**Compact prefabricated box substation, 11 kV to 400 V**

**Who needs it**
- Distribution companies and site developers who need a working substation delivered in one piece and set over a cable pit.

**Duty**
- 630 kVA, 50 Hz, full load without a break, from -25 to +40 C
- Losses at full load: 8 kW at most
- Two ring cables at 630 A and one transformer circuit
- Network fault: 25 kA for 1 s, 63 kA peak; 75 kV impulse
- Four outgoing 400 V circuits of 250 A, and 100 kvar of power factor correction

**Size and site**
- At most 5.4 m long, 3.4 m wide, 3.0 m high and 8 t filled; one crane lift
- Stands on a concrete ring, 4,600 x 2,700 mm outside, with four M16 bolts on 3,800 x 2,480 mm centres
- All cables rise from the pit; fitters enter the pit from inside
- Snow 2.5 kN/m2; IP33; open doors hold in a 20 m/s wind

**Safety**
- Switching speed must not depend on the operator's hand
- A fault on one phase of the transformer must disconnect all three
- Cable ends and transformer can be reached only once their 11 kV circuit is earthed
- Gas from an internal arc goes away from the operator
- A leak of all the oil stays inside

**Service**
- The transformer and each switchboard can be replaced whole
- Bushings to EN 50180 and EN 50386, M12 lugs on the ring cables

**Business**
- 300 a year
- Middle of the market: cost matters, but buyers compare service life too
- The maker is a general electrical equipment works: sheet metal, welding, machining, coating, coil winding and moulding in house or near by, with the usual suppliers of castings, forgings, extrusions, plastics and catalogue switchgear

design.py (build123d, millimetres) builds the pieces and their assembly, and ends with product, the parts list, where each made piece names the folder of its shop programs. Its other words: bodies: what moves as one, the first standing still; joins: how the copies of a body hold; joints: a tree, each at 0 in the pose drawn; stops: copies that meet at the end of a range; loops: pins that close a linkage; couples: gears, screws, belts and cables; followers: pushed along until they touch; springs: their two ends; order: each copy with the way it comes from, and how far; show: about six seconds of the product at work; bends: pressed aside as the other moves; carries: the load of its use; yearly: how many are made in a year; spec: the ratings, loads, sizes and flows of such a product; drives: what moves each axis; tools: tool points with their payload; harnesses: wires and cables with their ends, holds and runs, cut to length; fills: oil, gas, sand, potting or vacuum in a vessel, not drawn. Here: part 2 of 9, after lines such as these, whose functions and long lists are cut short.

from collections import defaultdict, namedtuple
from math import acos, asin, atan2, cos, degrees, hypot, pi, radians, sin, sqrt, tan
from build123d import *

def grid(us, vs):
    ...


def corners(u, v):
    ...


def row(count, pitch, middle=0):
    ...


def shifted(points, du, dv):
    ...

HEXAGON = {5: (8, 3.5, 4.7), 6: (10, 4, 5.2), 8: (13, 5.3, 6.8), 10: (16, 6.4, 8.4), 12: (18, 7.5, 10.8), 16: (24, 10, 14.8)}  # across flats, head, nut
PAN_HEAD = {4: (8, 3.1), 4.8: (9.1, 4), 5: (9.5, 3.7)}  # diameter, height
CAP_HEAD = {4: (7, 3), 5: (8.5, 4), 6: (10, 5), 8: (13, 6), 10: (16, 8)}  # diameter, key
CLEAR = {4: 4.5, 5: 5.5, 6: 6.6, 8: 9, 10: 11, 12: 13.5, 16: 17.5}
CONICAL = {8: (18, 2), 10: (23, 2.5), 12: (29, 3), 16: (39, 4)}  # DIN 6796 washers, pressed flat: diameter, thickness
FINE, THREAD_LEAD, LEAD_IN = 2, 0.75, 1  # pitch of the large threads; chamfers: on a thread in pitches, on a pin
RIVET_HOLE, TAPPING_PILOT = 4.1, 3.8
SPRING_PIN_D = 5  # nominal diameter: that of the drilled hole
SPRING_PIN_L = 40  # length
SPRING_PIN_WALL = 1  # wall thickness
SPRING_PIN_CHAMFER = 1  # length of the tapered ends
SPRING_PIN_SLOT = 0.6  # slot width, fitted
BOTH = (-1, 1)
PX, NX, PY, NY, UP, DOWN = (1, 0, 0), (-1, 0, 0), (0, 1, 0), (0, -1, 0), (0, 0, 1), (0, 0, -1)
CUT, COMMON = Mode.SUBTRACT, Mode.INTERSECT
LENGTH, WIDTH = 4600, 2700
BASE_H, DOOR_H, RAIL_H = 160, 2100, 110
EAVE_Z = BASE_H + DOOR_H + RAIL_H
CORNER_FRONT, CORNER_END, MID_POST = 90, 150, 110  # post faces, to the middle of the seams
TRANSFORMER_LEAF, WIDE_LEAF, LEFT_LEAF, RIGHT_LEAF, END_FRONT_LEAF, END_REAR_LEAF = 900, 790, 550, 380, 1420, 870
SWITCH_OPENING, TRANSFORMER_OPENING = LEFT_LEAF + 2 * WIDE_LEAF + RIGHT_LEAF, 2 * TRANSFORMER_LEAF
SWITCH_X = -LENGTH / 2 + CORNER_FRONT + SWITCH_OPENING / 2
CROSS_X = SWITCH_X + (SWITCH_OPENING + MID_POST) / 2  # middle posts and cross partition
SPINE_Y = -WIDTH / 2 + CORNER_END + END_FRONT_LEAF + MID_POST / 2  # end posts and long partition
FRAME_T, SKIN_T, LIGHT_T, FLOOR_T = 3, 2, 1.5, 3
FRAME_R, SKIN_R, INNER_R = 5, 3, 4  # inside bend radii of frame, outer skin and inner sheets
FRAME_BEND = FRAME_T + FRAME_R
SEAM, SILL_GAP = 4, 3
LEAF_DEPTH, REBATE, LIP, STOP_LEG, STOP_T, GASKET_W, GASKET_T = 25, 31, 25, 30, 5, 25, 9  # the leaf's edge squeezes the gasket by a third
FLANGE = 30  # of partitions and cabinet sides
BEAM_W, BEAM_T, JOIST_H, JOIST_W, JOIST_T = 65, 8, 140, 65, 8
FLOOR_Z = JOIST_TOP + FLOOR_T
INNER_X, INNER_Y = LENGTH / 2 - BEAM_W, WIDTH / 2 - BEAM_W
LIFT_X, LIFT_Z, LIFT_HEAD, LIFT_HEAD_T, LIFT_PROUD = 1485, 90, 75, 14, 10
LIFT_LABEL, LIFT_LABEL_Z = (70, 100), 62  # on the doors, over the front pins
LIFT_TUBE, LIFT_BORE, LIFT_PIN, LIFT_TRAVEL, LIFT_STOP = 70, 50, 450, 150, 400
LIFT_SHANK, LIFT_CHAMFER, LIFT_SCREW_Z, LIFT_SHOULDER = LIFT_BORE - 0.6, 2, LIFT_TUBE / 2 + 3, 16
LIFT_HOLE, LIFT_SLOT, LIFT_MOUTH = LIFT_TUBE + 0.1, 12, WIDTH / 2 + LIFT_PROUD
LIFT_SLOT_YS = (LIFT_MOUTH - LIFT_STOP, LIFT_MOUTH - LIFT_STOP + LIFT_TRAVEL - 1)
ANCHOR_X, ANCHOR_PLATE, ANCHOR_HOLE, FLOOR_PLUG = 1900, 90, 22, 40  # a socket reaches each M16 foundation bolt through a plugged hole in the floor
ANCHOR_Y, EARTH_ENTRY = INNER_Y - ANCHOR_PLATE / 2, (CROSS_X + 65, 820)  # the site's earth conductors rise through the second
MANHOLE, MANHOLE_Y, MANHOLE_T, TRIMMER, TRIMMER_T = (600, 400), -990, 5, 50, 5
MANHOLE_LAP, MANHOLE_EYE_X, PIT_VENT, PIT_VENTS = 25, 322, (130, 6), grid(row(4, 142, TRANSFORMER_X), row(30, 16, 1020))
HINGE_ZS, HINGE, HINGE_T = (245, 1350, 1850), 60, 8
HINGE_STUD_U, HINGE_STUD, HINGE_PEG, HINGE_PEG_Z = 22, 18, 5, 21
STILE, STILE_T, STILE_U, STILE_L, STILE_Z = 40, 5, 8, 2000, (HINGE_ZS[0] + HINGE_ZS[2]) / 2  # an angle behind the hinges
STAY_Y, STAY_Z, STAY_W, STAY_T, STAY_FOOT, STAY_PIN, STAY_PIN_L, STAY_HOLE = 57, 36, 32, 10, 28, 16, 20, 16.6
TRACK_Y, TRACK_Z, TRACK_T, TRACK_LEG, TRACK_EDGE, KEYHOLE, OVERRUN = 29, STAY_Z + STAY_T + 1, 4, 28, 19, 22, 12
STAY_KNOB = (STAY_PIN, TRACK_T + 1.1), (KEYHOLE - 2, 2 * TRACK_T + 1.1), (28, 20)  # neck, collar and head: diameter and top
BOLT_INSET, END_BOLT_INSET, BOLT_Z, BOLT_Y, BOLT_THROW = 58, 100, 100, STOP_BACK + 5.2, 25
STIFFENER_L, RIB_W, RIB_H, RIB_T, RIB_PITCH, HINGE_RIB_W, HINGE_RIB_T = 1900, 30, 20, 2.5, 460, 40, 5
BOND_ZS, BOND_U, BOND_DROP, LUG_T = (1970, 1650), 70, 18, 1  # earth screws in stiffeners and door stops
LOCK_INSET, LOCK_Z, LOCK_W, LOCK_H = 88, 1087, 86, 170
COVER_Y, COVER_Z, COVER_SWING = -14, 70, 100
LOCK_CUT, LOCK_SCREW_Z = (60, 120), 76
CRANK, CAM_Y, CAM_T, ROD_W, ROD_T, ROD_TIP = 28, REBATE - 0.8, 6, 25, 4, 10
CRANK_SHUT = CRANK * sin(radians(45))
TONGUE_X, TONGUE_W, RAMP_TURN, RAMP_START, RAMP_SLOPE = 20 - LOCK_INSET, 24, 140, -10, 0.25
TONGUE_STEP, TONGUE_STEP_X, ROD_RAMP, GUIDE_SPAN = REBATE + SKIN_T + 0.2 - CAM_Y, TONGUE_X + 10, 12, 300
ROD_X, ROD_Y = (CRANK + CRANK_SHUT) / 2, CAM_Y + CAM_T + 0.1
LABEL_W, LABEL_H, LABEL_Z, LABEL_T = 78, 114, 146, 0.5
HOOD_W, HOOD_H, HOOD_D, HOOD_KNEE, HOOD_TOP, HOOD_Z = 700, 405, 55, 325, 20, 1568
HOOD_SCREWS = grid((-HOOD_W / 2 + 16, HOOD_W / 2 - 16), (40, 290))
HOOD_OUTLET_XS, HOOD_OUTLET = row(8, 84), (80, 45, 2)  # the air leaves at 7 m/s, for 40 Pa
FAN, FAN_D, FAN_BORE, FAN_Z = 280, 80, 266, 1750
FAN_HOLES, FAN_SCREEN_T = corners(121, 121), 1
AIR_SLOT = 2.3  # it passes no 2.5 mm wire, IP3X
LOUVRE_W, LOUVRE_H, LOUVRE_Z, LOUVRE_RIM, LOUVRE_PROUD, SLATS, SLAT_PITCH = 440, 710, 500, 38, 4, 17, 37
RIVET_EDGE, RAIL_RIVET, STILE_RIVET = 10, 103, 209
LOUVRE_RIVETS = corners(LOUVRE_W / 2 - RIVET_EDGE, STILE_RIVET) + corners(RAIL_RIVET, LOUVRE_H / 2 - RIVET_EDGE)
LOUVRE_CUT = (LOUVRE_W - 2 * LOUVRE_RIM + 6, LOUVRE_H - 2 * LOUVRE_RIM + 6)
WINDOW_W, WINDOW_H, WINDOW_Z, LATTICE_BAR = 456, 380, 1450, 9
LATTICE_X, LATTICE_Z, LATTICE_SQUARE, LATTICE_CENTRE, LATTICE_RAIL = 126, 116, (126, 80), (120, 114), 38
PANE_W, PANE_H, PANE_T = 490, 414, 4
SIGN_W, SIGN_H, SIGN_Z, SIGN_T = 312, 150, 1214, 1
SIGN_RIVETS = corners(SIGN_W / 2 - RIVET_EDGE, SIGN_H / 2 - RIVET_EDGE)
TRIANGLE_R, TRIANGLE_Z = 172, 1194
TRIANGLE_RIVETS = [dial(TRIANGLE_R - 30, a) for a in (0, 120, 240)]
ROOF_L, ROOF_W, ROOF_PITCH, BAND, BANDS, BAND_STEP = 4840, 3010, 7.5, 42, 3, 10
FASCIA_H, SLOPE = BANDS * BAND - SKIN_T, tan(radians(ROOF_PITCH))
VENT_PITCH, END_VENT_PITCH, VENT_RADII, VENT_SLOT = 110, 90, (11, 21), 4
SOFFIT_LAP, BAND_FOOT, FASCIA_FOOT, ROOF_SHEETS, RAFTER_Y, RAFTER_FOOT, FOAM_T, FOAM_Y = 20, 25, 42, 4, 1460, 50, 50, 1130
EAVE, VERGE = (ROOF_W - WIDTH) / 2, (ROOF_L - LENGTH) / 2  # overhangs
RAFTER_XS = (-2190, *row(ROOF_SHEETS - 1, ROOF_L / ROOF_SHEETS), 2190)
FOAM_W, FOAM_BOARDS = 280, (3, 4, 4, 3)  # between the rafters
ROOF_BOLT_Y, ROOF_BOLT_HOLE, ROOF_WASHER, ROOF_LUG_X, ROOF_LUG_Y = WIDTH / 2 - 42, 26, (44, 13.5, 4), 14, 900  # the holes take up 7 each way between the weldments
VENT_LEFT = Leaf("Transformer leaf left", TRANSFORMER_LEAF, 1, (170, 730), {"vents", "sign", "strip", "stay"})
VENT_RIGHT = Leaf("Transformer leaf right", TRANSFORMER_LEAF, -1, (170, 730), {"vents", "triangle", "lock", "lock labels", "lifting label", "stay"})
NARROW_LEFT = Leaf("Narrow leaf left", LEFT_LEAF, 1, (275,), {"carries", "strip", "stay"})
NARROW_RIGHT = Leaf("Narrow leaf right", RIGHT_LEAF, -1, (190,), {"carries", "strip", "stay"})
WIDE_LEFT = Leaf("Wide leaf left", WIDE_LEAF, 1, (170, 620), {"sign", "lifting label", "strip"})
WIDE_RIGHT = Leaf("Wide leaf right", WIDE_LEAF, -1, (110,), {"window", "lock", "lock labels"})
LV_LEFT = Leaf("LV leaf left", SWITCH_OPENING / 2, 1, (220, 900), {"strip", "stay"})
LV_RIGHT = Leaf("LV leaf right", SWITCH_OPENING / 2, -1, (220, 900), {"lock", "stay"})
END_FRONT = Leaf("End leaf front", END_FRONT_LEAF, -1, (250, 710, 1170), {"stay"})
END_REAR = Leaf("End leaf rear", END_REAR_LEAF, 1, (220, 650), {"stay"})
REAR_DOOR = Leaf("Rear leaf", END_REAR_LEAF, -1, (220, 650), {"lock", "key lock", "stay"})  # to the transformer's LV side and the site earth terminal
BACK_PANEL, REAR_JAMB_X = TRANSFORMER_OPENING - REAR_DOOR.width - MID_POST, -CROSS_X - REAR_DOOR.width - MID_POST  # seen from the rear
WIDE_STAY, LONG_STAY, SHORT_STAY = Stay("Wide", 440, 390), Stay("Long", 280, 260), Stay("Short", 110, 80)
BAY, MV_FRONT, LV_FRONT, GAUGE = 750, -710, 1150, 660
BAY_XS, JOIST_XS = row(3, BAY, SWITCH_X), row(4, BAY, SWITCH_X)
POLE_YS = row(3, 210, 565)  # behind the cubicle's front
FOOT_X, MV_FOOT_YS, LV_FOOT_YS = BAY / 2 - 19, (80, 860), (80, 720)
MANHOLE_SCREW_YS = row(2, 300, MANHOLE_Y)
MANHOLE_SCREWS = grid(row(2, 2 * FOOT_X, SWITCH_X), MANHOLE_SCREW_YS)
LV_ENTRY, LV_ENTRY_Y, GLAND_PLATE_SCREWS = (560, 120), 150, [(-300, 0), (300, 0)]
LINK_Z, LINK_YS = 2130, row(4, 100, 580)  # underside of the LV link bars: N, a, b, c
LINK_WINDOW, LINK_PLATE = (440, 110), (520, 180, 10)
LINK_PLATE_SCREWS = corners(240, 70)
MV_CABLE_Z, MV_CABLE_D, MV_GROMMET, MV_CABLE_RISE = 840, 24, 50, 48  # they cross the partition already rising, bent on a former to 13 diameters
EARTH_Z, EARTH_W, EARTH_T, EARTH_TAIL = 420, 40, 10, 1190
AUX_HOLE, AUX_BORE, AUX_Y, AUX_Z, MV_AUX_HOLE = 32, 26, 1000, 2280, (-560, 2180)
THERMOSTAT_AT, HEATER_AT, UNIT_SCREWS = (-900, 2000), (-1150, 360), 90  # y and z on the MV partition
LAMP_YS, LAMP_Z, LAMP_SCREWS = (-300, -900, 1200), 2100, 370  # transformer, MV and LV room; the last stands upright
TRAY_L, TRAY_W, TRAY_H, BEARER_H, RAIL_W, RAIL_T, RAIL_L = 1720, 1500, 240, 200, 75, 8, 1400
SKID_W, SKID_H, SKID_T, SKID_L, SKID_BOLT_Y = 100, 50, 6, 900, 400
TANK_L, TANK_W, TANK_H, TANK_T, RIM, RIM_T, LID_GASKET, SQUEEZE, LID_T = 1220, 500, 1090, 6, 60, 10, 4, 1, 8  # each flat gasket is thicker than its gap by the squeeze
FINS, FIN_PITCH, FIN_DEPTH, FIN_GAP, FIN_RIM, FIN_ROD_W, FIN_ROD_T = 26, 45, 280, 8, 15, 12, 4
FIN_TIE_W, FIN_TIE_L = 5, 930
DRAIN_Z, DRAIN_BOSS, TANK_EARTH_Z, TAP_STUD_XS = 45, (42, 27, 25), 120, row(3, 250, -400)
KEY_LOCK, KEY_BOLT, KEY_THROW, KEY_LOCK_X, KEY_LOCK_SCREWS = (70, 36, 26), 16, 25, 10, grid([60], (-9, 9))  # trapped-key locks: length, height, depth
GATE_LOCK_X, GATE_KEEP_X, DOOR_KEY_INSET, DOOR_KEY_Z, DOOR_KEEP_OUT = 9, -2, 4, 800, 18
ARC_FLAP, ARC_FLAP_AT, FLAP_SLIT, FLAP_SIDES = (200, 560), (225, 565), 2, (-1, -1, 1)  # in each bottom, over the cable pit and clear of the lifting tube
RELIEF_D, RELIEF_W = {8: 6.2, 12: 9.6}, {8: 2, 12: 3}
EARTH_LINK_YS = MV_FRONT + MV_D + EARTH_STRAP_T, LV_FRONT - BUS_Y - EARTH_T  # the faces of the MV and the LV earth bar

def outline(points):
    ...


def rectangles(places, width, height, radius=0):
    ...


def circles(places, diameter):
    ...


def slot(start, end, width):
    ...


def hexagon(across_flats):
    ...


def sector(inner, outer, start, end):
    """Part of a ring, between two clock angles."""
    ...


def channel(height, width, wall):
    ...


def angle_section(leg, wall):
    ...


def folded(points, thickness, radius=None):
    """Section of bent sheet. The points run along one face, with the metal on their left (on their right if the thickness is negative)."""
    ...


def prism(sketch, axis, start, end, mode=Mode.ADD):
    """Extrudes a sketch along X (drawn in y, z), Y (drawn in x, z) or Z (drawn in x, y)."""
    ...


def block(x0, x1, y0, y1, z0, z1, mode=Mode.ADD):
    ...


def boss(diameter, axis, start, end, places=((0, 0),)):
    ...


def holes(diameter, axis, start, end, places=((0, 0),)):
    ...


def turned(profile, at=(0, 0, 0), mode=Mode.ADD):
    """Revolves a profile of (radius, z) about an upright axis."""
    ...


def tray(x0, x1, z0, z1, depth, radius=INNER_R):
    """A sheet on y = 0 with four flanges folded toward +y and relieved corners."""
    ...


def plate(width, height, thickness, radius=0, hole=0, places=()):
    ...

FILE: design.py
def make_lap_screw(d, length):
    """With a captive conical washer, which counts in its length."""
    with BuildPart() as part:
        boss(CONICAL[d][0], "Z", 0, CONICAL[d][1])
        prism(hexagon(HEXAGON[d][0]), "Z", 0, CONICAL[d][1] + HEXAGON[d][1])
        boss(d, "Z", CONICAL[d][1] - length, 0)
    return part.part


def make_pan_screw(d, length):
    head, height = PAN_HEAD[d]
    with BuildPart() as part:
        boss(head, "Z", 0, height)
        fillet(part.edges().sort_by(Axis.Z)[-1], height / 2)
        boss(d, "Z", -length, 0)
        for width, depth in ((d, 0.9), (0.9, d)):
            prism(rectangles([(0, 0)], width, depth), "Z", height / 2, height, CUT)
    return part.part


def make_cap_screw(d, length):
    head, key = CAP_HEAD[d]
    with BuildPart() as part:
        boss(head, "Z", 0, d)
        boss(d, "Z", -length, 0)
        prism(hexagon(key), "Z", d / 2, d, CUT)
    return part.part


def make_shoulder_screw(d, length, thread, thread_length):
    with BuildPart() as part:
        boss(CAP_HEAD[d][0], "Z", 0, 0.7 * d)
        boss(d, "Z", -length, 0)
        boss(thread, "Z", -length - thread_length, -length)
        prism(hexagon(d / 2), "Z", 0.3 * d, d, CUT)
    return part.part


def make_threaded_rod(d, length):
    with BuildPart() as part:
        boss(d, "Z", -length, 0)
    return part.part


def make_dowel(d, length):
    with BuildPart() as part:
        boss(d, "Z", 0, length)
        chamfer(part.edges().filter_by(GeomType.CIRCLE), d / 10)
    return part.part


def make_spring_pin_pin():
    with BuildPart() as pin:
        with Locations((0, 0, -SPRING_PIN_L / 2)):
            Cylinder(SPRING_PIN_D / 2, SPRING_PIN_L)
            chamfer(pin.edges().filter_by(GeomType.CIRCLE), SPRING_PIN_CHAMFER, 0.5 * SPRING_PIN_WALL)
            Cylinder(SPRING_PIN_D / 2 - SPRING_PIN_WALL, SPRING_PIN_L, mode=Mode.SUBTRACT)
        with Locations((0, -SPRING_PIN_D / 2, -SPRING_PIN_L / 2)):
            Box(SPRING_PIN_SLOT, SPRING_PIN_D, SPRING_PIN_L, mode=Mode.SUBTRACT)
    return pin.part


def make_weld_stud(d, length):
    with BuildPart() as part:
        boss(d, "Z", 0, length)
        boss(1.15 * d, "Z", 0, 0.3 * d)  # weld collar, ISO 13918 RD
    return part.part


def make_tip_stud(d, length):
    with BuildPart() as part:
        boss(d, "Z", 0, length)
        boss(d + 1.5, "Z", 0, 0.8)  # flange, ISO 13918 PT
    return part.part


def make_blind_rivet(grip):
    """4 mm dome-head rivet, as set."""
    with BuildPart() as part:
        turned([(1.2, 1.7), (2.7, 1.4), (4.2, 0.6), (4.2, 0), (2, 0), (2, -grip), (2.9, -grip), (2.9, -grip - 2), (2, -grip - 4), (1.2, -grip - 4)])
    return part.part


def make_grommet(hole, bore, panel):
    lip = hole / 2 + 4
    with BuildPart() as part:
        turned([(bore / 2, 2.2), (lip, 2.2), (lip, 0), (hole / 2, 0), (hole / 2, -panel), (hole / 2 + 1.5, -panel), (hole / 2 - 1, -panel - 4), (bore / 2, -panel - 4)])
    return part.part


def make_floor_plug():
    with BuildPart() as part:
        add(make_grommet(FLOOR_PLUG, FLOOR_PLUG - 8, FLOOR_T))
        boss(FLOOR_PLUG, "Z", 0, 2.2)
    return part.part


# ---------------------------------------------------------------- Base
def mitred_beam(length):
    prism(channel(BASE_H, BEAM_W, BEAM_T), "X", -length / 2, length / 2)
    prism(outline([(-length / 2, 0), (length / 2, 0), (0, length / 2)]), "Z", 0, BASE_H, COMMON)


def make_base_beam_long():
    with BuildPart() as part:
        mitred_beam(LENGTH)
        holes(LIFT_HOLE, "Y", 0, BEAM_T, [(s * LIFT_X, LIFT_Z) for s in BOTH])
    return part.part


def make_base_beam_end():
    with BuildPart() as part:
        mitred_beam(WIDTH)
    return part.part


def make_anchor_plate():
    return plate(2 * ANCHOR_PLATE, ANCHOR_PLATE, BEAM_T, 0, ANCHOR_HOLE, [(0, 0)])


def make_cubicle_joist():
    """All seven joists are alike; the four under the cabinets use their tapped holes."""
    with BuildPart() as part:
        prism(Pos(-JOIST_W / 2, -JOIST_H) * channel(JOIST_H, JOIST_W, JOIST_T), "Y", -WIDTH / 2 + BEAM_T, WIDTH / 2 - BEAM_T)
        holes(8, "Z", -JOIST_T, 0, grid([s * (BAY / 2 - FOOT_X) for s in BOTH], [MV_FRONT + y for y in MV_FOOT_YS] + MANHOLE_SCREW_YS) + [(FOOT_X - BAY / 2, LV_FRONT - y) for y in LV_FOOT_YS])
    return part.part


def make_lifting_tube():
    with BuildPart() as part:
        boss(LIFT_TUBE, "Y", -LIFT_MOUTH, LIFT_MOUTH)
        holes(LIFT_BORE, "Y", -LIFT_MOUTH, LIFT_MOUTH)
        for s in BOTH:
            prism(slot(*[(0, s * y) for y in LIFT_SLOT_YS], LIFT_SLOT), "Z", 0, LIFT_TUBE, CUT)
    return part.part


def make_lifting_pin():
    with BuildPart() as part:
        boss(LIFT_HEAD, "Y", -LIFT_HEAD_T, 0)
        boss(LIFT_SHANK, "Y", 0, LIFT_PIN)
        ends = part.edges().filter_by(GeomType.CIRCLE).sort_by(Axis.Y)
        chamfer([ends[0], ends[-1]], LIFT_CHAMFER)
        for diameter, floor in ((12, LIFT_SCREW_Z - LIFT_SHOULDER), (8, 5), (6.8, -LIFT_BORE)):  # spot face, thread and drill for the stop screw
            holes(diameter, "Z", floor, LIFT_BORE, [(0, LIFT_STOP)])
    return part.part


def make_mv_floor():
    with BuildPart() as part:
        block(-INNER_X, CROSS_X, -INNER_Y, SPINE_Y, 0, FLOOR_T)
        prism(rectangles([(SWITCH_X, MANHOLE_Y)], *MANHOLE, 20), "Z", 0, FLOOR_T, CUT)
        prism(rectangles([(x, MV_FRONT + POLE_YS[1]) for x in BAY_XS[:2]], 200, 600, 20), "Z", 0, FLOOR_T, CUT)  # ring cables
        prism(rectangles([(x + side * ARC_FLAP_AT[0], MV_FRONT + ARC_FLAP_AT[1]) for x, side in zip(BAY_XS, FLAP_SIDES)], ARC_FLAP[0] + 10, ARC_FLAP[1] + 10, 5), "Z", 0, FLOOR_T, CUT)
        holes(FLOOR_PLUG, "Z", 0, FLOOR_T, [(-ANCHOR_X, -ANCHOR_Y)])
        holes(CLEAR[8], "Z", 0, FLOOR_T, grid([x + s * FOOT_X for x in BAY_XS for s in BOTH], [MV_FRONT + y for y in MV_FOOT_YS]) + MANHOLE_SCREWS)
    return part.part


def make_lv_floor():
    with BuildPart() as part:
        block(-INNER_X, CROSS_X, SPINE_Y, INNER_Y, 0, FLOOR_T)
        prism(rectangles([(SWITCH_X, LV_FRONT - LV_ENTRY_Y)], *LV_ENTRY, 20), "Z", 0, FLOOR_T, CUT)  # feeder cables
        holes(FLOOR_PLUG, "Z", 0, FLOOR_T, [(-ANCHOR_X, ANCHOR_Y)])
        holes(CLEAR[8], "Z", 0, FLOOR_T, grid([x + FOOT_X - BAY / 2 for x in JOIST_XS], [LV_FRONT - y for y in LV_FOOT_YS]))
        holes(5, "Z", 0, FLOOR_T, shifted(GLAND_PLATE_SCREWS, SWITCH_X, LV_FRONT - LV_ENTRY_Y))
    return part.part


def make_transformer_floor():
    """The front half, as it lies before it is turned over."""
    with BuildPart() as part:
        block(CROSS_X, INNER_X, 0, INNER_Y, -FLOOR_T / 2, FLOOR_T / 2)
        holes(FLOOR_PLUG, "Z", -FLOOR_T, FLOOR_T, [(ANCHOR_X, ANCHOR_Y)])
    return part.part


def make_relief_floor():
    """The rear half. An arc's gas leaves the pit through its slots, behind the transformer and away from the switching aisle."""
    with BuildPart() as part:
        add(make_transformer_floor())
        holes(FLOOR_PLUG, "Z", -FLOOR_T, FLOOR_T, [EARTH_ENTRY])
        prism(rectangles(PIT_VENTS, *PIT_VENT), "Z", -FLOOR_T, FLOOR_T, CUT)
    return part.part


def make_manhole_trimmer():
    with BuildPart() as part:
        prism(Rot(0, 0, -90) * angle_section(TRIMMER, TRIMMER_T), "X", (JOIST_W - BAY) / 2, (BAY - JOIST_W) / 2)
    return part.part


def make_manhole_cover():
    """It laps the floor all round and is screwed to the joists against an arc's pressure in the pit. The two tapped holes take lifting eyes."""
    with BuildPart() as part:
        add(plate(BAY, MANHOLE[1] + 2 * MANHOLE_LAP, MANHOLE_T, 10, CLEAR[8], shifted(MANHOLE_SCREWS, -SWITCH_X, -MANHOLE_Y)))
        holes(10, "Z", 0, MANHOLE_T, grid(row(2, 2 * MANHOLE_EYE_X), [0]))
    return part.part


# ---------------------------------------------------------------- Frame and partitions
def hinge_holes(x, thickness):
    holes(CLEAR[8], "Y", 0, thickness, grid([x], HINGE_ZS))
    holes(HINGE_PEG + 0.3, "Y", 0, thickness, [(x, z + s * HINGE_PEG_Z) for z in HINGE_ZS for s in BOTH])


def corner_post(side, hinged=True):
    """The corner is the origin; the long wall lies on y = 0, and the post stands at its right (1) or left (-1) end."""
    front, end = CORNER_FRONT - SEAM / 2, CORNER_END - SEAM / 2
    path = [(CORNER_FRONT + LIP, REBATE), (front, REBATE), (front, 0), (0, 0), (0, end), (REBATE, end), (REBATE, CORNER_END + LIP)]
    with BuildPart() as part:
        prism(folded([(-side * x, y) for x, y in path], side * FRAME_T, FRAME_R), "Z", 0, DOOR_H)
        if hinged:
            hinge_holes(side * (HINGE_STUD_U - CORNER_FRONT), FRAME_T)
    return part.part


def make_corner_post_right():
    return corner_post(1)


def make_corner_post_left():
    return corner_post(-1)


def make_corner_post_plain():
    return corner_post(-1, hinged=False)


def wall_post(hinged_sides):
    face, lip = (MID_POST - SEAM) / 2, MID_POST / 2 + LIP
    with BuildPart() as part:
        prism(folded([(-lip, REBATE), (-face, REBATE), (-face, 0), (face, 0), (face, REBATE), (lip, REBATE)], FRAME_T, FRAME_R), "Z", 0, DOOR_H)
        for s in hinged_sides:
            hinge_holes(s * (MID_POST / 2 - HINGE_STUD_U), FRAME_T)
    return part.part


def make_middle_post():
    return wall_post(BOTH)


def make_wall_post():
    return wall_post([])


def rail_section():
    return folded([(BEAM_W, RAIL_H), (0, RAIL_H), (0, 0), (BEAM_W, 0)], FRAME_T, FRAME_R)


def make_top_rail_long():
    with BuildPart() as part:
        prism(rail_section(), "X", -LENGTH / 2, LENGTH / 2)
        holes(ROOF_BOLT_HOLE, "Z", RAIL_H - FRAME_T, RAIL_H, grid(RAFTER_XS[::2], [WIDTH / 2 - ROOF_BOLT_Y]))
    return part.part


def make_top_rail_end():
    with BuildPart() as part:
        prism(rail_section(), "X", -INNER_Y, INNER_Y)
        block(-WIDTH / 2 + FRAME_T, WIDTH / 2 - FRAME_T, 0, FRAME_T, FRAME_BEND, RAIL_H - FRAME_BEND)  # tongues close the long rails
    return part.part


def door_stop(opening):
    with BuildPart() as part:
        prism(angle_section(STOP_LEG, STOP_T), "X", -opening / 2 + LIP, opening / 2 - LIP)
        holes(5, "Y", 0, STOP_T, grid(row(2, opening - 2 * BOND_U), [BOND_DROP]))
    return part.part


def make_switch_door_stop():
    return door_stop(SWITCH_OPENING)


def make_transformer_door_stop():
    return door_stop(TRANSFORMER_OPENING)


def make_end_front_door_stop():
    return door_stop(END_FRONT_LEAF)


def make_end_rear_door_stop():
    return door_stop(END_REAR_LEAF)


def make_door_gasket(opening):
    width, height = opening + SEAM - 1, DOOR_H
    with BuildPart() as part:
        prism(rectangles([(0, DOOR_H / 2)], width, height), "Y", -GASKET_T, 0)
        prism(rectangles([(0, DOOR_H / 2)], width - 2 * GASKET_W, height - 2 * GASKET_W), "Y", -GASKET_T, 0, CUT)
    return part.part


def wall_panel(opening):
    """Its flanges stand on the posts' rebates."""
    with BuildPart() as part:
        tray(-(opening - SEAM) / 2 + 0.5, (opening - SEAM) / 2 - 0.5, 0, DOOR_H, REBATE, SKIN_R)
    return part.part


def make_wall_panel_back():
    return wall_panel(BACK_PANEL)


def make_wall_panel_front():
    return wall_panel(END_FRONT_LEAF)


def make_wall_panel_rear():
    return wall_panel(END_REAR_LEAF)


def partition(length, side):
    """Along x from 0 to the outer wall, flanged at floor and ceiling toward one side; its end fills the post and the top rail."""
    face, foot = -side * SKIN_T / 2, FLOOR_Z + SKIN_T + INNER_R
    prism(folded([(side * FLANGE, EAVE_Z), (face, EAVE_Z), (face, FLOOR_Z), (side * FLANGE, FLOOR_Z)], side * SKIN_T, INNER_R), "X", FLANGE + 2, length - BEAM_W - 2)
    block(0, length - BEAM_W - 2, face, -face, foot, EAVE_Z - FRAME_BEND)
    block(length - BEAM_W - 2, length - FRAME_T, face, -face, foot, BASE_H + DOOR_H - 0.5)
    block(length - BEAM_W - 2, length - FRAME_T, face, -face, BASE_H + DOOR_H + FRAME_BEND, EAVE_Z - FRAME_BEND)


def earth_slot(place):
    return rectangles([place], EARTH_T + 4, EARTH_W + 4)


def make_mv_partition():
    with BuildPart() as part:
        partition(WIDTH / 2 + SPINE_Y, 1)
        holes(MV_GROMMET, "Y", -SKIN_T, SKIN_T, [(SPINE_Y - MV_FRONT - y, MV_CABLE_Z + MV_CABLE_RISE) for y in POLE_YS])
        holes(AUX_HOLE, "Y", -SKIN_T, SKIN_T, [(SPINE_Y - MV_AUX_HOLE[0], MV_AUX_HOLE[1])])
        prism(earth_slot((SPINE_Y - EARTH_LINK_YS[0] + EARTH_T / 2, EARTH_Z)), "Y", -SKIN_T, SKIN_T, CUT)
        holes(TAPPING_PILOT, "Y", -SKIN_T, SKIN_T, [(x, z) for y, z in (THERMOSTAT_AT, HEATER_AT) for x in row(2, UNIT_SCREWS, SPINE_Y - y)])
        holes(TAPPING_PILOT, "Y", -SKIN_T, SKIN_T, [(x, LAMP_Z) for y in LAMP_YS[:2] for x in row(2, LAMP_SCREWS, SPINE_Y - y)])
    return part.part


def make_lv_partition():
    middle = (sum(LINK_YS) / 4 - SPINE_Y, LINK_Z + 5)
    with BuildPart() as part:
        partition(WIDTH / 2 - SPINE_Y, -1)
        prism(rectangles([middle], *LINK_WINDOW, 10), "Y", -SKIN_T, SKIN_T, CUT)  # one window for all phases
        holes(TAPPING_PILOT, "Y", -SKIN_T, SKIN_T, shifted(LINK_PLATE_SCREWS, *middle))
        holes(AUX_HOLE, "Y", -SKIN_T, SKIN_T, [(AUX_Y - SPINE_Y, AUX_Z)])
        prism(earth_slot((EARTH_LINK_YS[1] - EARTH_T / 2 - SPINE_Y, EARTH_Z)), "Y", -SKIN_T, SKIN_T, CUT)
        holes(TAPPING_PILOT, "Y", -SKIN_T, SKIN_T, grid([LAMP_YS[2] - SPINE_Y], (LAMP_Z, LAMP_Z - LAMP_SCREWS)))
    return part.part


def make_long_partition():
    with BuildPart() as part:
        partition(LENGTH / 2 + CROSS_X - SKIN_T / 2, -1)
    return part.part


# ---------------------------------------------------------------- Doors
def lattice():
    """The openings of the lattice: four squares and a middle frame, tied by bars."""
    squares = corners(LATTICE_X, LATTICE_Z)
    with BuildSketch() as sketch:
        Rectangle(WINDOW_W, WINDOW_H)
        with Locations(*grid([0], (-LATTICE_Z, -LATTICE_RAIL, LATTICE_RAIL, LATTICE_Z))):
            Rectangle(WINDOW_W, LATTICE_BAR, mode=CUT)
        with Locations(*grid((-LATTICE_X, 0, LATTICE_X), [0])):
            Rectangle(LATTICE_BAR, WINDOW_H, mode=CUT)
        for places, (width, height) in ((squares, LATTICE_SQUARE), ([(0, 0)], LATTICE_CENTRE)):
            with Locations(*places):
                Rectangle(width + LATTICE_BAR, height + LATTICE_BAR, mode=CUT)
                Rectangle(width - LATTICE_BAR, height - LATTICE_BAR)
    return sketch.sketch


def door_leaf(leaf):
    """The origin is on the sill in the hinge seam; the outer face lies on y = 0."""
    middle, lock = leaf.hand * leaf.width / 2, leaf.hand * (leaf.width - LOCK_INSET)
    with BuildPart() as part:
        tray(leaf.hand * SEAM / 2, leaf.hand * (leaf.width - SEAM / 2), SILL_GAP, DOOR_H - SILL_GAP, LEAF_DEPTH, SKIN_R)
        hinge_holes(leaf.hand * HINGE_STUD_U, SKIN_T)
        if "carries" in leaf.has:
            hinge_holes(leaf.hand * (leaf.width - HINGE_STUD_U), SKIN_T)
        if "vents" in leaf.has:
            prism(rectangles([(middle, LOUVRE_Z)], *LOUVRE_CUT), "Y", 0, SKIN_T, CUT)
            holes(RIVET_HOLE, "Y", 0, SKIN_T, shifted(LOUVRE_RIVETS, middle, LOUVRE_Z))
            holes(FAN_BORE, "Y", 0, SKIN_T, [(middle, FAN_Z)])
            holes(CLEAR[5], "Y", 0, SKIN_T, shifted(FAN_HOLES, middle, FAN_Z) + shifted(HOOD_SCREWS, middle, HOOD_Z))
        if "window" in leaf.has:
            prism(Pos(middle, WINDOW_Z) * lattice(), "Y", 0, SKIN_T, CUT)
        if "sign" in leaf.has:
            holes(RIVET_HOLE, "Y", 0, SKIN_T, shifted(SIGN_RIVETS, middle, SIGN_Z))
        if "triangle" in leaf.has:
            holes(RIVET_HOLE, "Y", 0, SKIN_T, shifted(TRIANGLE_RIVETS, middle, TRIANGLE_Z))
        if "lock" in leaf.has:
            prism(rectangles([(lock, LOCK_Z)], *LOCK_CUT, 3), "Y", 0, SKIN_T, CUT)
            holes(CLEAR[5], "Y", 0, SKIN_T, [(lock, LOCK_Z + s * LOCK_SCREW_Z) for s in BOTH])
        if "key lock" in leaf.has:
            holes(CLEAR[5], "Y", 0, SKIN_T, shifted(KEY_LOCK_SCREWS, DOOR_KEY_INSET - leaf.width, DOOR_KEY_Z))
    return part.part


def make_transformer_leaf_left():
    return door_leaf(VENT_LEFT)


def make_transformer_leaf_right():
    return door_leaf(VENT_RIGHT)


def make_narrow_leaf_left():
    return door_leaf(NARROW_LEFT)


def make_narrow_leaf_right():
    return door_leaf(NARROW_RIGHT)


def make_wide_leaf_left():
    return door_leaf(WIDE_LEFT)


def make_wide_leaf_right():
    return door_leaf(WIDE_RIGHT)


def make_lv_leaf_left():
    return door_leaf(LV_LEFT)


def make_lv_leaf_right():
    return door_leaf(LV_RIGHT)


def make_end_leaf_front():
    return door_leaf(END_FRONT)


def make_end_leaf_rear():
    return door_leaf(END_REAR)


def make_rear_leaf():
    return door_leaf(REAR_DOOR)


def make_stiffener():
    with BuildPart() as part:
        prism(rectangles([(0, RIB_H / 2)], RIB_W, RIB_H, 2 * RIB_T), "Z", -STIFFENER_L / 2, STIFFENER_L / 2)
        prism(rectangles([(0, RIB_H / 2)], RIB_W - 2 * RIB_T, RIB_H - 2 * RIB_T, RIB_T), "Z", -STIFFENER_L / 2, STIFFENER_L / 2, CUT)
    return part.part


def make_hinge_stiffener():
    with BuildPart() as part:
        prism(Pos(-HINGE_RIB_W / 2, RIB_H) * Rot(0, 0, -90) * channel(HINGE_RIB_W, RIB_H, HINGE_RIB_T), "Z", -STIFFENER_L / 2, STIFFENER_L / 2)
        holes(5, "Y", RIB_H - HINGE_RIB_T, RIB_H, [(0, z - DOOR_H / 2) for z in BOND_ZS])
    return part.part


def make_hinge_stile():
    """The hinges' studs pass through it, and it takes the stay's load from the track to them. The spare hole serves the other hand."""
    with BuildPart() as part:
        prism(Pos(STILE_U + STILE, SKIN_T) * Rot(0, 0, 90) * angle_section(STILE, STILE_T), "Z", -STILE_L / 2, STILE_L / 2)
        holes(CLEAR[8], "Y", SKIN_T, SKIN_T + STILE_T, [(HINGE_STUD_U, s * (z - STILE_Z)) for z in HINGE_ZS[1:] for s in BOTH])
    return part.part


def make_meeting_strip():
    """Welded inside a leaf's free edge, it reaches behind the next leaf. The origin is in the seam."""
    inside, half = -SEAM / 2 - SKIN_T, DOOR_H / 2 - STOP_LEG - 4
    with BuildPart() as part:
        prism(folded([(inside, 8), (inside, REBATE), (LIP, REBATE)], SKIN_T), "Z", -half, half)
    return part.part


def make_meeting_gasket():
    half = DOOR_H / 2 - STOP_LEG - 4
    with BuildPart() as part:
        block(LIP - 1 - GASKET_W, LIP - 1, REBATE - GASKET_T, REBATE, -half, half)
    return part.part


def hinge_wing(side):
    prism(rectangles([(side * (HINGE / 2 + HINGE_T) / 2, 0)], HINGE / 2 - HINGE_T, HINGE, 2), "Y", -HINGE_T, 0)
    boss(8, "Y", 0, HINGE_STUD, [(side * HINGE_STUD_U, 0)])
    boss(HINGE_PEG, "Y", 0, SKIN_T, [(side * HINGE_STUD_U, s * HINGE_PEG_Z) for s in BOTH])


def hinge_knuckle(side, z0, z1):
    boss(2 * HINGE_T - 1, "Z", z0, z1, [(0, -HINGE_T)])
    block(0, side * (HINGE_T + 3), -HINGE_T, -1, z0, z1)


def make_hinge_fixed_wing():
    with BuildPart() as part:
        hinge_wing(-1)
        for s in BOTH:
            hinge_knuckle(-1, s * HINGE / 4, s * HINGE / 2)
        boss(6, "Z", -HINGE / 4, HINGE / 4, [(0, -HINGE_T)])
    return part.part


def make_hinge_moving_wing():
    with BuildPart() as part:
        hinge_wing(1)
        hinge_knuckle(1, -HINGE / 4 + 0.1, HINGE / 4 - 0.1)
        holes(6.1, "Z", -HINGE / 4, HINGE / 4, [(0, -HINGE_T)])
    return part.part


def stay_track(stay):
    """It butts on the hinge stile and is the leaf's bottom rail; it is turned over for the other hand."""
    ends, half = grid((stay.keyhole, stay.shut + OVERRUN), [TRACK_Y]), TRACK_T / 2
    with BuildPart() as part:
        prism(folded([(SKIN_T, TRACK_LEG - half), (SKIN_T, -half), (TRACK_Y + TRACK_EDGE, -half)], TRACK_T), "X", STILE_U + STILE, ends[1][0] + TRACK_EDGE)
        prism(slot(*ends, STAY_HOLE), "Z", -half, half, CUT)
        holes(KEYHOLE, "Z", -half, half, ends[:1])
    return part.part


def make_wide_stay_track():
    return stay_track(WIDE_STAY)


def make_long_stay_track():
    return stay_track(LONG_STAY)


def make_short_stay_track():
    return stay_track(SHORT_STAY)


def stay_arm(stay):
    with BuildPart() as part:
        prism(slot((0, 0), (stay.arm, 0), STAY_W), "Z", 0, STAY_T)
        holes(STAY_HOLE, "Z", 0, STAY_T)
        holes(12, "Z", 0, STAY_T, [(stay.arm, 0)])
    return part.part


def make_wide_stay_arm():
    return stay_arm(WIDE_STAY)


def make_long_stay_arm():
    return stay_arm(LONG_STAY)


def make_short_stay_arm():
    return stay_arm(SHORT_STAY)


def make_stay_pillar():
    with BuildPart() as part:
        boss(STAY_FOOT, "Z", STOP_T - STAY_Z, 0)
        boss(STAY_PIN, "Z", 0, STAY_PIN_L)
        chamfer(part.edges().sort_by(Axis.Z)[-1], LEAD_IN)
    return part.part


def knob_stud(d, length):
    """Threaded, with a relief under the shoulder."""
    neck, relief = RELIEF_D[d] / 2, RELIEF_W[d]
    turned([(0, 0), (neck, 0), (neck, -relief), (d / 2, -relief), (d / 2, LEAD_IN - length), (d / 2 - LEAD_IN, -length), (0, -length)])


def make_stay_knob():
    with BuildPart() as part:
        for (diameter, top), (_, foot) in zip(STAY_KNOB, [(0, 0), *STAY_KNOB]):
            boss(diameter, "Z", foot, top)
        chamfer(part.edges().sort_by(Axis.Z)[-1], LEAD_IN)
        knob_stud(12, STAY_T)
    return part.part


def make_door_bolt_case():
    """Weld-on spring bolt; it shoots toward -z."""
    with BuildPart() as part:
        prism(folded([(BOLT_Y + 12, 40.5), (SKIN_T, 40.5), (SKIN_T, -40.5), (BOLT_Y + 12, -40.5)], 3), "X", -14, 14)
        holes(10.2, "Z", -41, 41, [(0, BOLT_Y)])
    return part.part


def make_door_bolt():
    with BuildPart() as part:
        boss(10, "Z", ROD_TIP - BOLT_Z, 48, [(0, BOLT_Y)])
        chamfer(part.edges().sort_by(Axis.Z)[0], 2.5)
        boss(15, "Z", -37.5, 37.5 - BOLT_THROW, [(0, BOLT_Y)])  # spring sleeve
        boss(8, "Y", BOLT_Y, BOLT_Y + 35)
    return part.part


def make_lock_case():
    with BuildPart() as part:
        prism(rectangles([(0, 0)], LOCK_W, LOCK_H, 6), "Y", -8, 0)
        chamfer(part.faces().sort_by(Axis.Y)[0].edges(), 2)
        prism(rectangles([(0, 0)], LOCK_CUT[0] - 1, LOCK_CUT[1] - 1, 3), "Y", 0, 20)
        boss(26, "Y", 20, CAM_Y - 0.2)
        prism(rectangles([(0, 0)], LOCK_CUT[0] - 6, LOCK_CUT[1] - 6, 3), "Y", -8, 16, CUT)  # well for the handle
        holes(14.1, "Y", 16, CAM_Y)
        for s in BOTH:
            block(s * 33.2, s * 40, -8, COVER_Y - 6, COVER_Z - 7, COVER_Z + 7)  # ears of the cover
        boss(4, "X", -34, 34, [(COVER_Y, COVER_Z)])
        holes(5, "Y", -7, 0, [(0, s * LOCK_SCREW_Z) for s in BOTH])
    return part.part


def make_lock_cover():
    with BuildPart() as part:
        prism(outline([(-8, COVER_Z - 8), (COVER_Y, COVER_Z), (-19.5, COVER_Z), (-19.5, -34), (-27, -44), (-27, -60), (-8, -64)]), "X", -33, 33)
        boss(11.4, "X", -33, 33, [(COVER_Y, COVER_Z)])
        block(-30.5, 30.5, -17, -8, -59, COVER_Z - 11, CUT)
        holes(4.1, "X", -33, 33, [(COVER_Y, COVER_Z)])
    return part.part


def make_lock_handle():
    with BuildPart() as part:
        prism(slot((0, -19), (0, 19), 12), "Y", -14, 6)
        boss(24, "Y", -4, 15.9)
        boss(14, "Y", 15.9, CAM_Y)
        block(-4.5, 4.5, CAM_Y, CAM_Y + CAM_T - 0.2, -4.5, 4.5)
        holes(6, "Y", CAM_Y - 10, CAM_Y + CAM_T)
    return part.part


def make_rod_cam():
    """It works the two rods of a single leaf, whose middle the key lock holds."""
    with BuildPart() as part:
        boss(2 * CRANK + 20, "Y", 0, CAM_T)
        cam_holes()
    return part.part


def cam_holes():
    block(-4.6, 4.6, 0, CAM_T, -4.6, 4.6, CUT)
    holes(6, "Y", 0, CAM_T, [(-s * CRANK_SHUT, s * CRANK_SHUT) for s in BOTH])


def make_lock_cam():
    ramp = Pos(TONGUE_X, 0, 0) * Rot(0, -RAMP_TURN, 0)  # where the tongue first meets the strip
    with BuildPart() as part:
        boss(2 * CRANK + 20, "Y", 0, CAM_T)
        prism(slot((0, 0), (TONGUE_X, 0), TONGUE_W), "Y", 0, CAM_T)
        block(TONGUE_X - TONGUE_W, TONGUE_STEP_X, 0, TONGUE_STEP, -TONGUE_W, TONGUE_W, CUT)  # the tongue's tip passes behind the meeting strip
        extrude(ramp * outline([(RAMP_START, 0), (RAMP_START + CAM_T / RAMP_SLOPE, 0), (RAMP_START + CAM_T / RAMP_SLOPE, CAM_T)]), TONGUE_W, both=True, mode=CUT)  # it draws the door on to the gasket
        cam_holes()
    return part.part

def lock_rod(reach):
    """The crank pin runs in the cross slot at the origin."""
    half, sway = ROD_W / 2, (CRANK - CRANK_SHUT) / 2
    with BuildPart() as part:
        prism(outline([(-half, -12), (half, -12), (half, reach - 8), (half - 6, reach), (6 - half, reach), (-half, reach - 8)]), "Y", 0, ROD_T)
        prism(slot((-sway, 0), (sway, 0), 8.2), "Y", 0, ROD_T, CUT)
        prism(outline([(0, reach - ROD_RAMP), (ROD_RAMP * RAMP_SLOPE, reach), (0, reach)]), "X", -half, half, CUT)  # it draws the door's corner on to the gasket
    return part.part


def make_lock_rod_upper():
    return lock_rod(DOOR_H - ROD_TIP - LOCK_Z - CRANK_SHUT)


def make_lock_rod_lower():
    return lock_rod(LOCK_Z - CRANK_SHUT - ROD_TIP)


def make_rod_guide():
    half, ear = GUIDE_SPAN / 2, ROD_Y + ROD_T + 7
    with BuildPart() as part:
        prism(folded([(ear, half), (SKIN_T, half), (SKIN_T, -half), (ear, -half)], FRAME_T), "X", -19, 19)
        prism(rectangles([(0, ROD_Y + ROD_T / 2)], ROD_W + 0.6, ROD_T + 0.6), "Z", -half, half, CUT)
    return part.part


def make_lock_label():
    return plate(LABEL_W, LABEL_H, LABEL_T, 4)


def make_lifting_label():
    return plate(*LIFT_LABEL, LABEL_T, 4)


def make_room_sign():
    return plate(SIGN_W, SIGN_H, SIGN_T, 4, RIVET_HOLE, SIGN_RIVETS)


def make_warning_sign():
    with BuildPart() as part:
        with BuildSketch() as sketch:
            RegularPolygon(TRIANGLE_R, 3, rotation=90)
            fillet(sketch.vertices(), 14)
        extrude(amount=SIGN_T)
        holes(RIVET_HOLE, "Z", 0, SIGN_T, TRIANGLE_RIVETS)
    return part.part


def make_window_pane():
    return plate(PANE_W, PANE_H, PANE_T, 3)


def make_glazing_bar():
    """A joggled strip, spot-welded to the skin, that laps over the pane. The pane's edge is on z = 0."""
    with BuildPart() as part:
        prism(folded([(PANE_T + 0.2, -14), (PANE_T + 0.2, 1), (0, 9), (0, 30)], -LIGHT_T), "X", -PANE_W / 2, PANE_W / 2)
    return part.part


def make_fan_hood():
    half, bend = HOOD_W / 2, 2 * LIGHT_T
    with BuildPart() as part:
        prism(folded([(0, HOOD_H), (-HOOD_TOP, HOOD_H), (-HOOD_D, HOOD_KNEE), (-HOOD_D, 0), (0, 0)], LIGHT_T), "X", -half + bend, half - bend)
        prism(folded([(28 - half, 0), (-half, 0), (-half, -HOOD_D), (half, -HOOD_D), (half, 0), (half - 28, 0)], LIGHT_T), "Z", bend, HOOD_KNEE - 1)
        for s in BOTH:
            prism(outline([(-bend, HOOD_KNEE - 1), (bend - HOOD_D, HOOD_KNEE - 1), (bend - HOOD_D, HOOD_KNEE + 6), (-HOOD_TOP, HOOD_H - 1), (-bend, HOOD_H - 1)]), "X", s * half, s * (half - LIGHT_T))
        prism(rectangles(grid(HOOD_OUTLET_XS, [-HOOD_D / 2]), *HOOD_OUTLET), "Z", 0, LIGHT_T, CUT)
        holes(TAPPING_PILOT, "Y", -LIGHT_T, 0, HOOD_SCREWS)
    return part.part


def make_fan_screen():
    with BuildPart() as part:
        add(plate(FAN, FAN, FAN_SCREEN_T, 14, CLEAR[5], FAN_HOLES))
        prism(circles([(0, 0)], FAN_BORE) & rectangles(grid(row(20, 13), [0]), 10, FAN), "Z", 0, FAN_SCREEN_T, CUT)  # open area of the 2 mm mesh
    return part.part


def make_fan_frame():
    """It blows toward -z; the motor hangs on the guard at the room side."""
    with BuildPart() as part:
        for z in (0, FAN_D - 10):
            prism(rectangles([(0, 0)], FAN, FAN, 14), "Z", z, z + 10)
        boss(FAN_BORE + 8, "Z", 0, FAN_D)
        holes(FAN_BORE, "Z", 0, FAN_D)
        for radius in range(60, 130, 13):
            turned([(radius, FAN_D - 3), (radius + 3, FAN_D - 3), (radius + 3, FAN_D), (radius, FAN_D)])
        for size in ((FAN_BORE + 4, 10), (10, FAN_BORE + 4)):
            prism(rectangles([(0, 0)], *size), "Z", FAN_D - 6, FAN_D)
        boss(98, "Z", FAN_D - 16, FAN_D)
        boss(70, "Z", 20, FAN_D - 16)  # stator
        boss(76, "Z", 20, 26)
        holes(5, "Z", 0, 10, FAN_HOLES)
    return part.part


def make_fan_impeller():
    with BuildPart() as part:
        boss(92, "Z", 12, FAN_D - 16.1)
        with Locations((0, 0, 38)), PolarLocations(85, 5):
            Box(84, 64, 2, rotation=(-35, 0, 0))
        holes(70.1, "Z", 19.9, FAN_D)
        holes(76.1, "Z", 19.9, 26.1)
    return part.part


def louvre_bar(length, rivet):
    """Mitred frame section; its outer edge lies along x, and the opening toward +z."""
    with BuildPart() as part:
        prism(outline([(0, 0), (-LOUVRE_PROUD + 1, 0), (-LOUVRE_PROUD, 1), (-LOUVRE_PROUD, LOUVRE_RIM), (26, LOUVRE_RIM), (26, LOUVRE_RIM - 2), (0, LOUVRE_RIM - 2)]), "X", -length / 2, length / 2)
        prism(outline([(-length / 2, 0), (length / 2, 0), (0, length / 2)]), "Y", -LOUVRE_PROUD, 26, COMMON)
        holes(RIVET_HOLE, "Y", -LOUVRE_PROUD, 0, [(s * rivet, RIVET_EDGE) for s in BOTH])
    return part.part


def make_louvre_rail():
    return louvre_bar(LOUVRE_W, RAIL_RIVET)


def make_louvre_stile():
    return louvre_bar(LOUVRE_H, STILE_RIVET)


def make_louvre_slat():
    with BuildPart() as part:
        prism(folded([(-3, -20), (-3, -8), (23, 14), (23, 20)], -LIGHT_T, 9), "X", LOUVRE_RIM - LOUVRE_W / 2, LOUVRE_W / 2 - LOUVRE_RIM)
    return part.part


def make_dust_screen():
    width, height = LOUVRE_CUT
    with BuildPart() as part:
        prism(rectangles([(0, 0)], LOUVRE_W, LOUVRE_H, 4), "Y", 0, 1)
        prism(rectangles([(0, 0)], width + 4, height + 4), "Y", 0, 29)
        prism(rectangles([(0, 0)], width + 2, height + 2), "Y", 0, 28, CUT)
        prism(rectangles(grid(row(28, 13), row(2, height / 2)), 10, height / 2 - 10), "Y", 28, 29, CUT)  # open area of the 2 mm mesh
        holes(RIVET_HOLE, "Y", 0, 1, LOUVRE_RIVETS)
    return part.part


# ---------------------------------------------------------------- Roof
def roof_line(y):
    """Height of the roof sheet's underside above the eaves."""
    return FASCIA_H + (ROOF_W / 2 - abs(y)) * SLOPE


def eave_vents(count, pitch, y):
    """Each vent is two pairs of arcs, back to back."""
    arcs = [Pos(0, s * (VENT_RADII[-1] + VENT_SLOT)) * sector(r - VENT_SLOT / 2, r + VENT_SLOT / 2, 90 + s * 90 - 115, 90 + s * 90 + 115) for s in BOTH for r in VENT_RADII]
    with BuildSketch() as sketch:
        with Locations(*grid(row(count, pitch), [y])):
            add(arcs)
    return sketch.sketch


def fascia_band(length, foot, mitre, lean):
    """A band with its foot folded inward; the outer plane is y = 0. Both run on to the corner, where they are welded to their neighbours."""
    knee, slant = 8, hypot(1, lean)
    top = BAND if lean else FASCIA_H - (BANDS - 1) * BAND
    prism(folded([(knee, 0), (0, 0), (lean * knee, knee)], -LIGHT_T, SKIN_R), "X", knee - length / 2, length / 2 - knee)
    prism(outline([(s * (length / 2 - u), v) for s in BOTH for u, v in ((knee, knee), (mitre, foot))[::s]]), "Z", 0, LIGHT_T)
    face = Plane(origin=(0, 0, 0), x_dir=PX, z_dir=(0, -1, lean))
    extrude(face.location * outline([(s * (length / 2 - LIGHT_T * slant - lean * z), z * slant) for s in BOTH for z in (knee, top)[::s]]), LIGHT_T, dir=-face.z_dir)


def make_eave_soffit():
    with BuildPart() as part:
        fascia_band(ROOF_L, EAVE + SOFFIT_LAP, VERGE + SOFFIT_LAP, BAND_STEP / BAND)
        prism(eave_vents(42, VENT_PITCH, EAVE / 2), "Z", 0, LIGHT_T, CUT)
    return part.part


def make_verge_soffit():
    with BuildPart() as part:
        fascia_band(ROOF_W, VERGE + SOFFIT_LAP, EAVE + SOFFIT_LAP, BAND_STEP / BAND)
        prism(eave_vents(29, END_VENT_PITCH, VERGE / 2 + 5), "Z", 0, LIGHT_T, CUT)
    return part.part


def make_eave_band():
    with BuildPart() as part:
        fascia_band(ROOF_L, BAND_FOOT, BAND_FOOT, BAND_STEP / BAND)
    return part.part


def make_verge_band():
    with BuildPart() as part:
        fascia_band(ROOF_W, BAND_FOOT, BAND_FOOT, BAND_STEP / BAND)
    return part.part


def make_eave_fascia():
    with BuildPart() as part:
        fascia_band(ROOF_L, FASCIA_FOOT, FASCIA_FOOT, 0)
        block(-ROOF_L / 2, ROOF_L / 2, 0, LIGHT_T, 8, FASCIA_H - (BANDS - 1) * BAND)  # covers the gables' edges
    return part.part


def make_gable():
    edge, foot = ROOF_W / 2 - LIGHT_T, (BANDS - 1) * BAND
    with BuildPart() as part:
        fascia_band(ROOF_W, FASCIA_FOOT, FASCIA_FOOT, 0)
        prism(outline([(-edge, BAND / 2), (edge, BAND / 2), *[(x, roof_line(x) - foot) for x in (edge, 2, -2, -edge)]]), "Y", 0, LIGHT_T)
    return part.part


def make_roof_sheet():
    half = ROOF_L / ROOF_SHEETS / 2
    with BuildPart() as part:
        prism(folded([(y, roof_line(y)) for y in (-ROOF_W / 2, 0, ROOF_W / 2)], SKIN_T, SKIN_R), "X", -half, half)
    return part.part


def make_rafter():
    """A web with a foot and two sloping top flanges."""
    web, bend = -RAFTER_FOOT / 2, SKIN_T + INNER_R
    drop, run = bend / cos(radians(ROOF_PITCH)), RAFTER_Y / cos(radians(ROOF_PITCH))
    with BuildPart() as part:
        prism(folded([(web, 20), (web, LIGHT_T), (-web, LIGHT_T)], SKIN_T, INNER_R), "Y", -RAFTER_Y, RAFTER_Y)
        prism(outline([(-RAFTER_Y, 20), (RAFTER_Y, 20), *[(y, roof_line(y) - drop - 2) for y in (RAFTER_Y, 0, -RAFTER_Y)]]), "X", web, web + SKIN_T)
        for s in BOTH:
            slope = Plane(origin=(0, s * RAFTER_Y / 2, roof_line(RAFTER_Y / 2)), x_dir=PX, z_dir=(0, -1, s * SLOPE))
            extrude(slope.location * folded([(-web, 0), (web, 0), (web, -20)], SKIN_T, INNER_R), run / 2 - 10, dir=slope.z_dir, both=True)
        holes(80, "X", web, 0, grid(row(6, 280), [135]))  # air passes along the attic
        holes(CLEAR[12], "Z", 0, 10, [(0, s * ROOF_BOLT_Y) for s in BOTH])
    return part.part


def make_ceiling():
    """Half of the inner skin, from the middle to one end; each room breathes into the attic through its slots."""
    with BuildPart() as part:
        block(0, LENGTH / 2 - SOFFIT_LAP, SOFFIT_LAP - WIDTH / 2, WIDTH / 2 - SOFFIT_LAP, 0, LIGHT_T)
        prism(rectangles(grid(row(3, 260, 790) + row(3, 260, 1700), [s * y for s in BOTH for y in row(14, 7, FOAM_Y + 80)]), 230, AIR_SLOT), "Z", 0, LIGHT_T, CUT)
        holes(CLEAR[12], "Z", 0, LIGHT_T, grid(RAFTER_XS[2::2], (-ROOF_BOLT_Y, ROOF_BOLT_Y)))
    return part.part


def make_roof_foam():
    return plate(FOAM_W, 2 * FOAM_Y, FOAM_T)


# ---------------------------------------------------------------- Transformer: tray and tank
def make_oil_tray():
    top = TRAY_H + FLOOR_T
    with BuildPart() as part:
        prism(folded([(-TRAY_L / 2, top), (-TRAY_L / 2, 0), (TRAY_L / 2, 0), (TRAY_L / 2, top)], FLOOR_T, FRAME_R), "Y", -TRAY_W / 2, TRAY_W / 2)
    return part.part


def make_oil_tray_end():
    return plate(TRAY_L + 10, TRAY_H + FLOOR_T, FLOOR_T)


def make_transformer_rail():
    with BuildPart() as part:
        prism(Pos(-(RAIL_W + RAIL_T) / 2, 0) * channel(BEARER_H, RAIL_W, RAIL_T), "Y", -RAIL_L / 2, RAIL_L / 2)
        holes(CLEAR[16], "Z", BEARER_H - RAIL_T, BEARER_H, [(0, s * SKID_BOLT_Y) for s in BOTH])
    return part.part


def make_skid():
    with BuildPart() as part:
        prism(Pos(SKID_W / 2, 0) * Rot(0, 0, 90) * channel(SKID_W, SKID_H, SKID_T), "Y", -SKID_L / 2, SKID_L / 2)
        holes(CLEAR[16], "Z", 0, SKID_T, [(0, s * SKID_BOLT_Y) for s in BOTH])
    return part.part


def make_tank_floor():
    return plate(TANK_L + 40, TANK_W + 40, TANK_T, 10)


def make_tank_end():
    with BuildPart() as part:
        block(-TANK_W / 2 - 10, TANK_W / 2 + 10, 0, TANK_T, 0, TANK_H)
    return part.part


def make_tank_drain_end():
    with BuildPart() as part:
        add(make_tank_end())
        holes(22, "Y", 0, TANK_T, [(0, DRAIN_Z)])
    return part.part


def make_fin_wall():
    """The sheet runs on past the fins to floor and rim, which carry it."""
    fins, height = grid(row(FINS, FIN_PITCH, TANK_L / 2), [TANK_H / 2]), TANK_H - 2 * FIN_RIM
    with BuildPart() as part:
        block(0, TANK_L, 0, LIGHT_T, 0, TANK_H)
        prism(rectangles(fins, FIN_GAP + 2 * LIGHT_T, height), "Y", 0, LIGHT_T + FIN_DEPTH)
        prism(rectangles(fins, FIN_GAP, height - 2 * LIGHT_T), "Y", 0, FIN_DEPTH, CUT)
    return part.part


def make_fin_tie():
    """The oil passes round its ends."""
    return plate(FIN_GAP, FIN_TIE_W, FIN_TIE_L)


def make_fin_rod():
    with BuildPart() as part:
        block(-FINS * FIN_PITCH / 2, FINS * FIN_PITCH / 2, 0, FIN_ROD_T, -FIN_ROD_W / 2, FIN_ROD_W / 2)
    return part.part
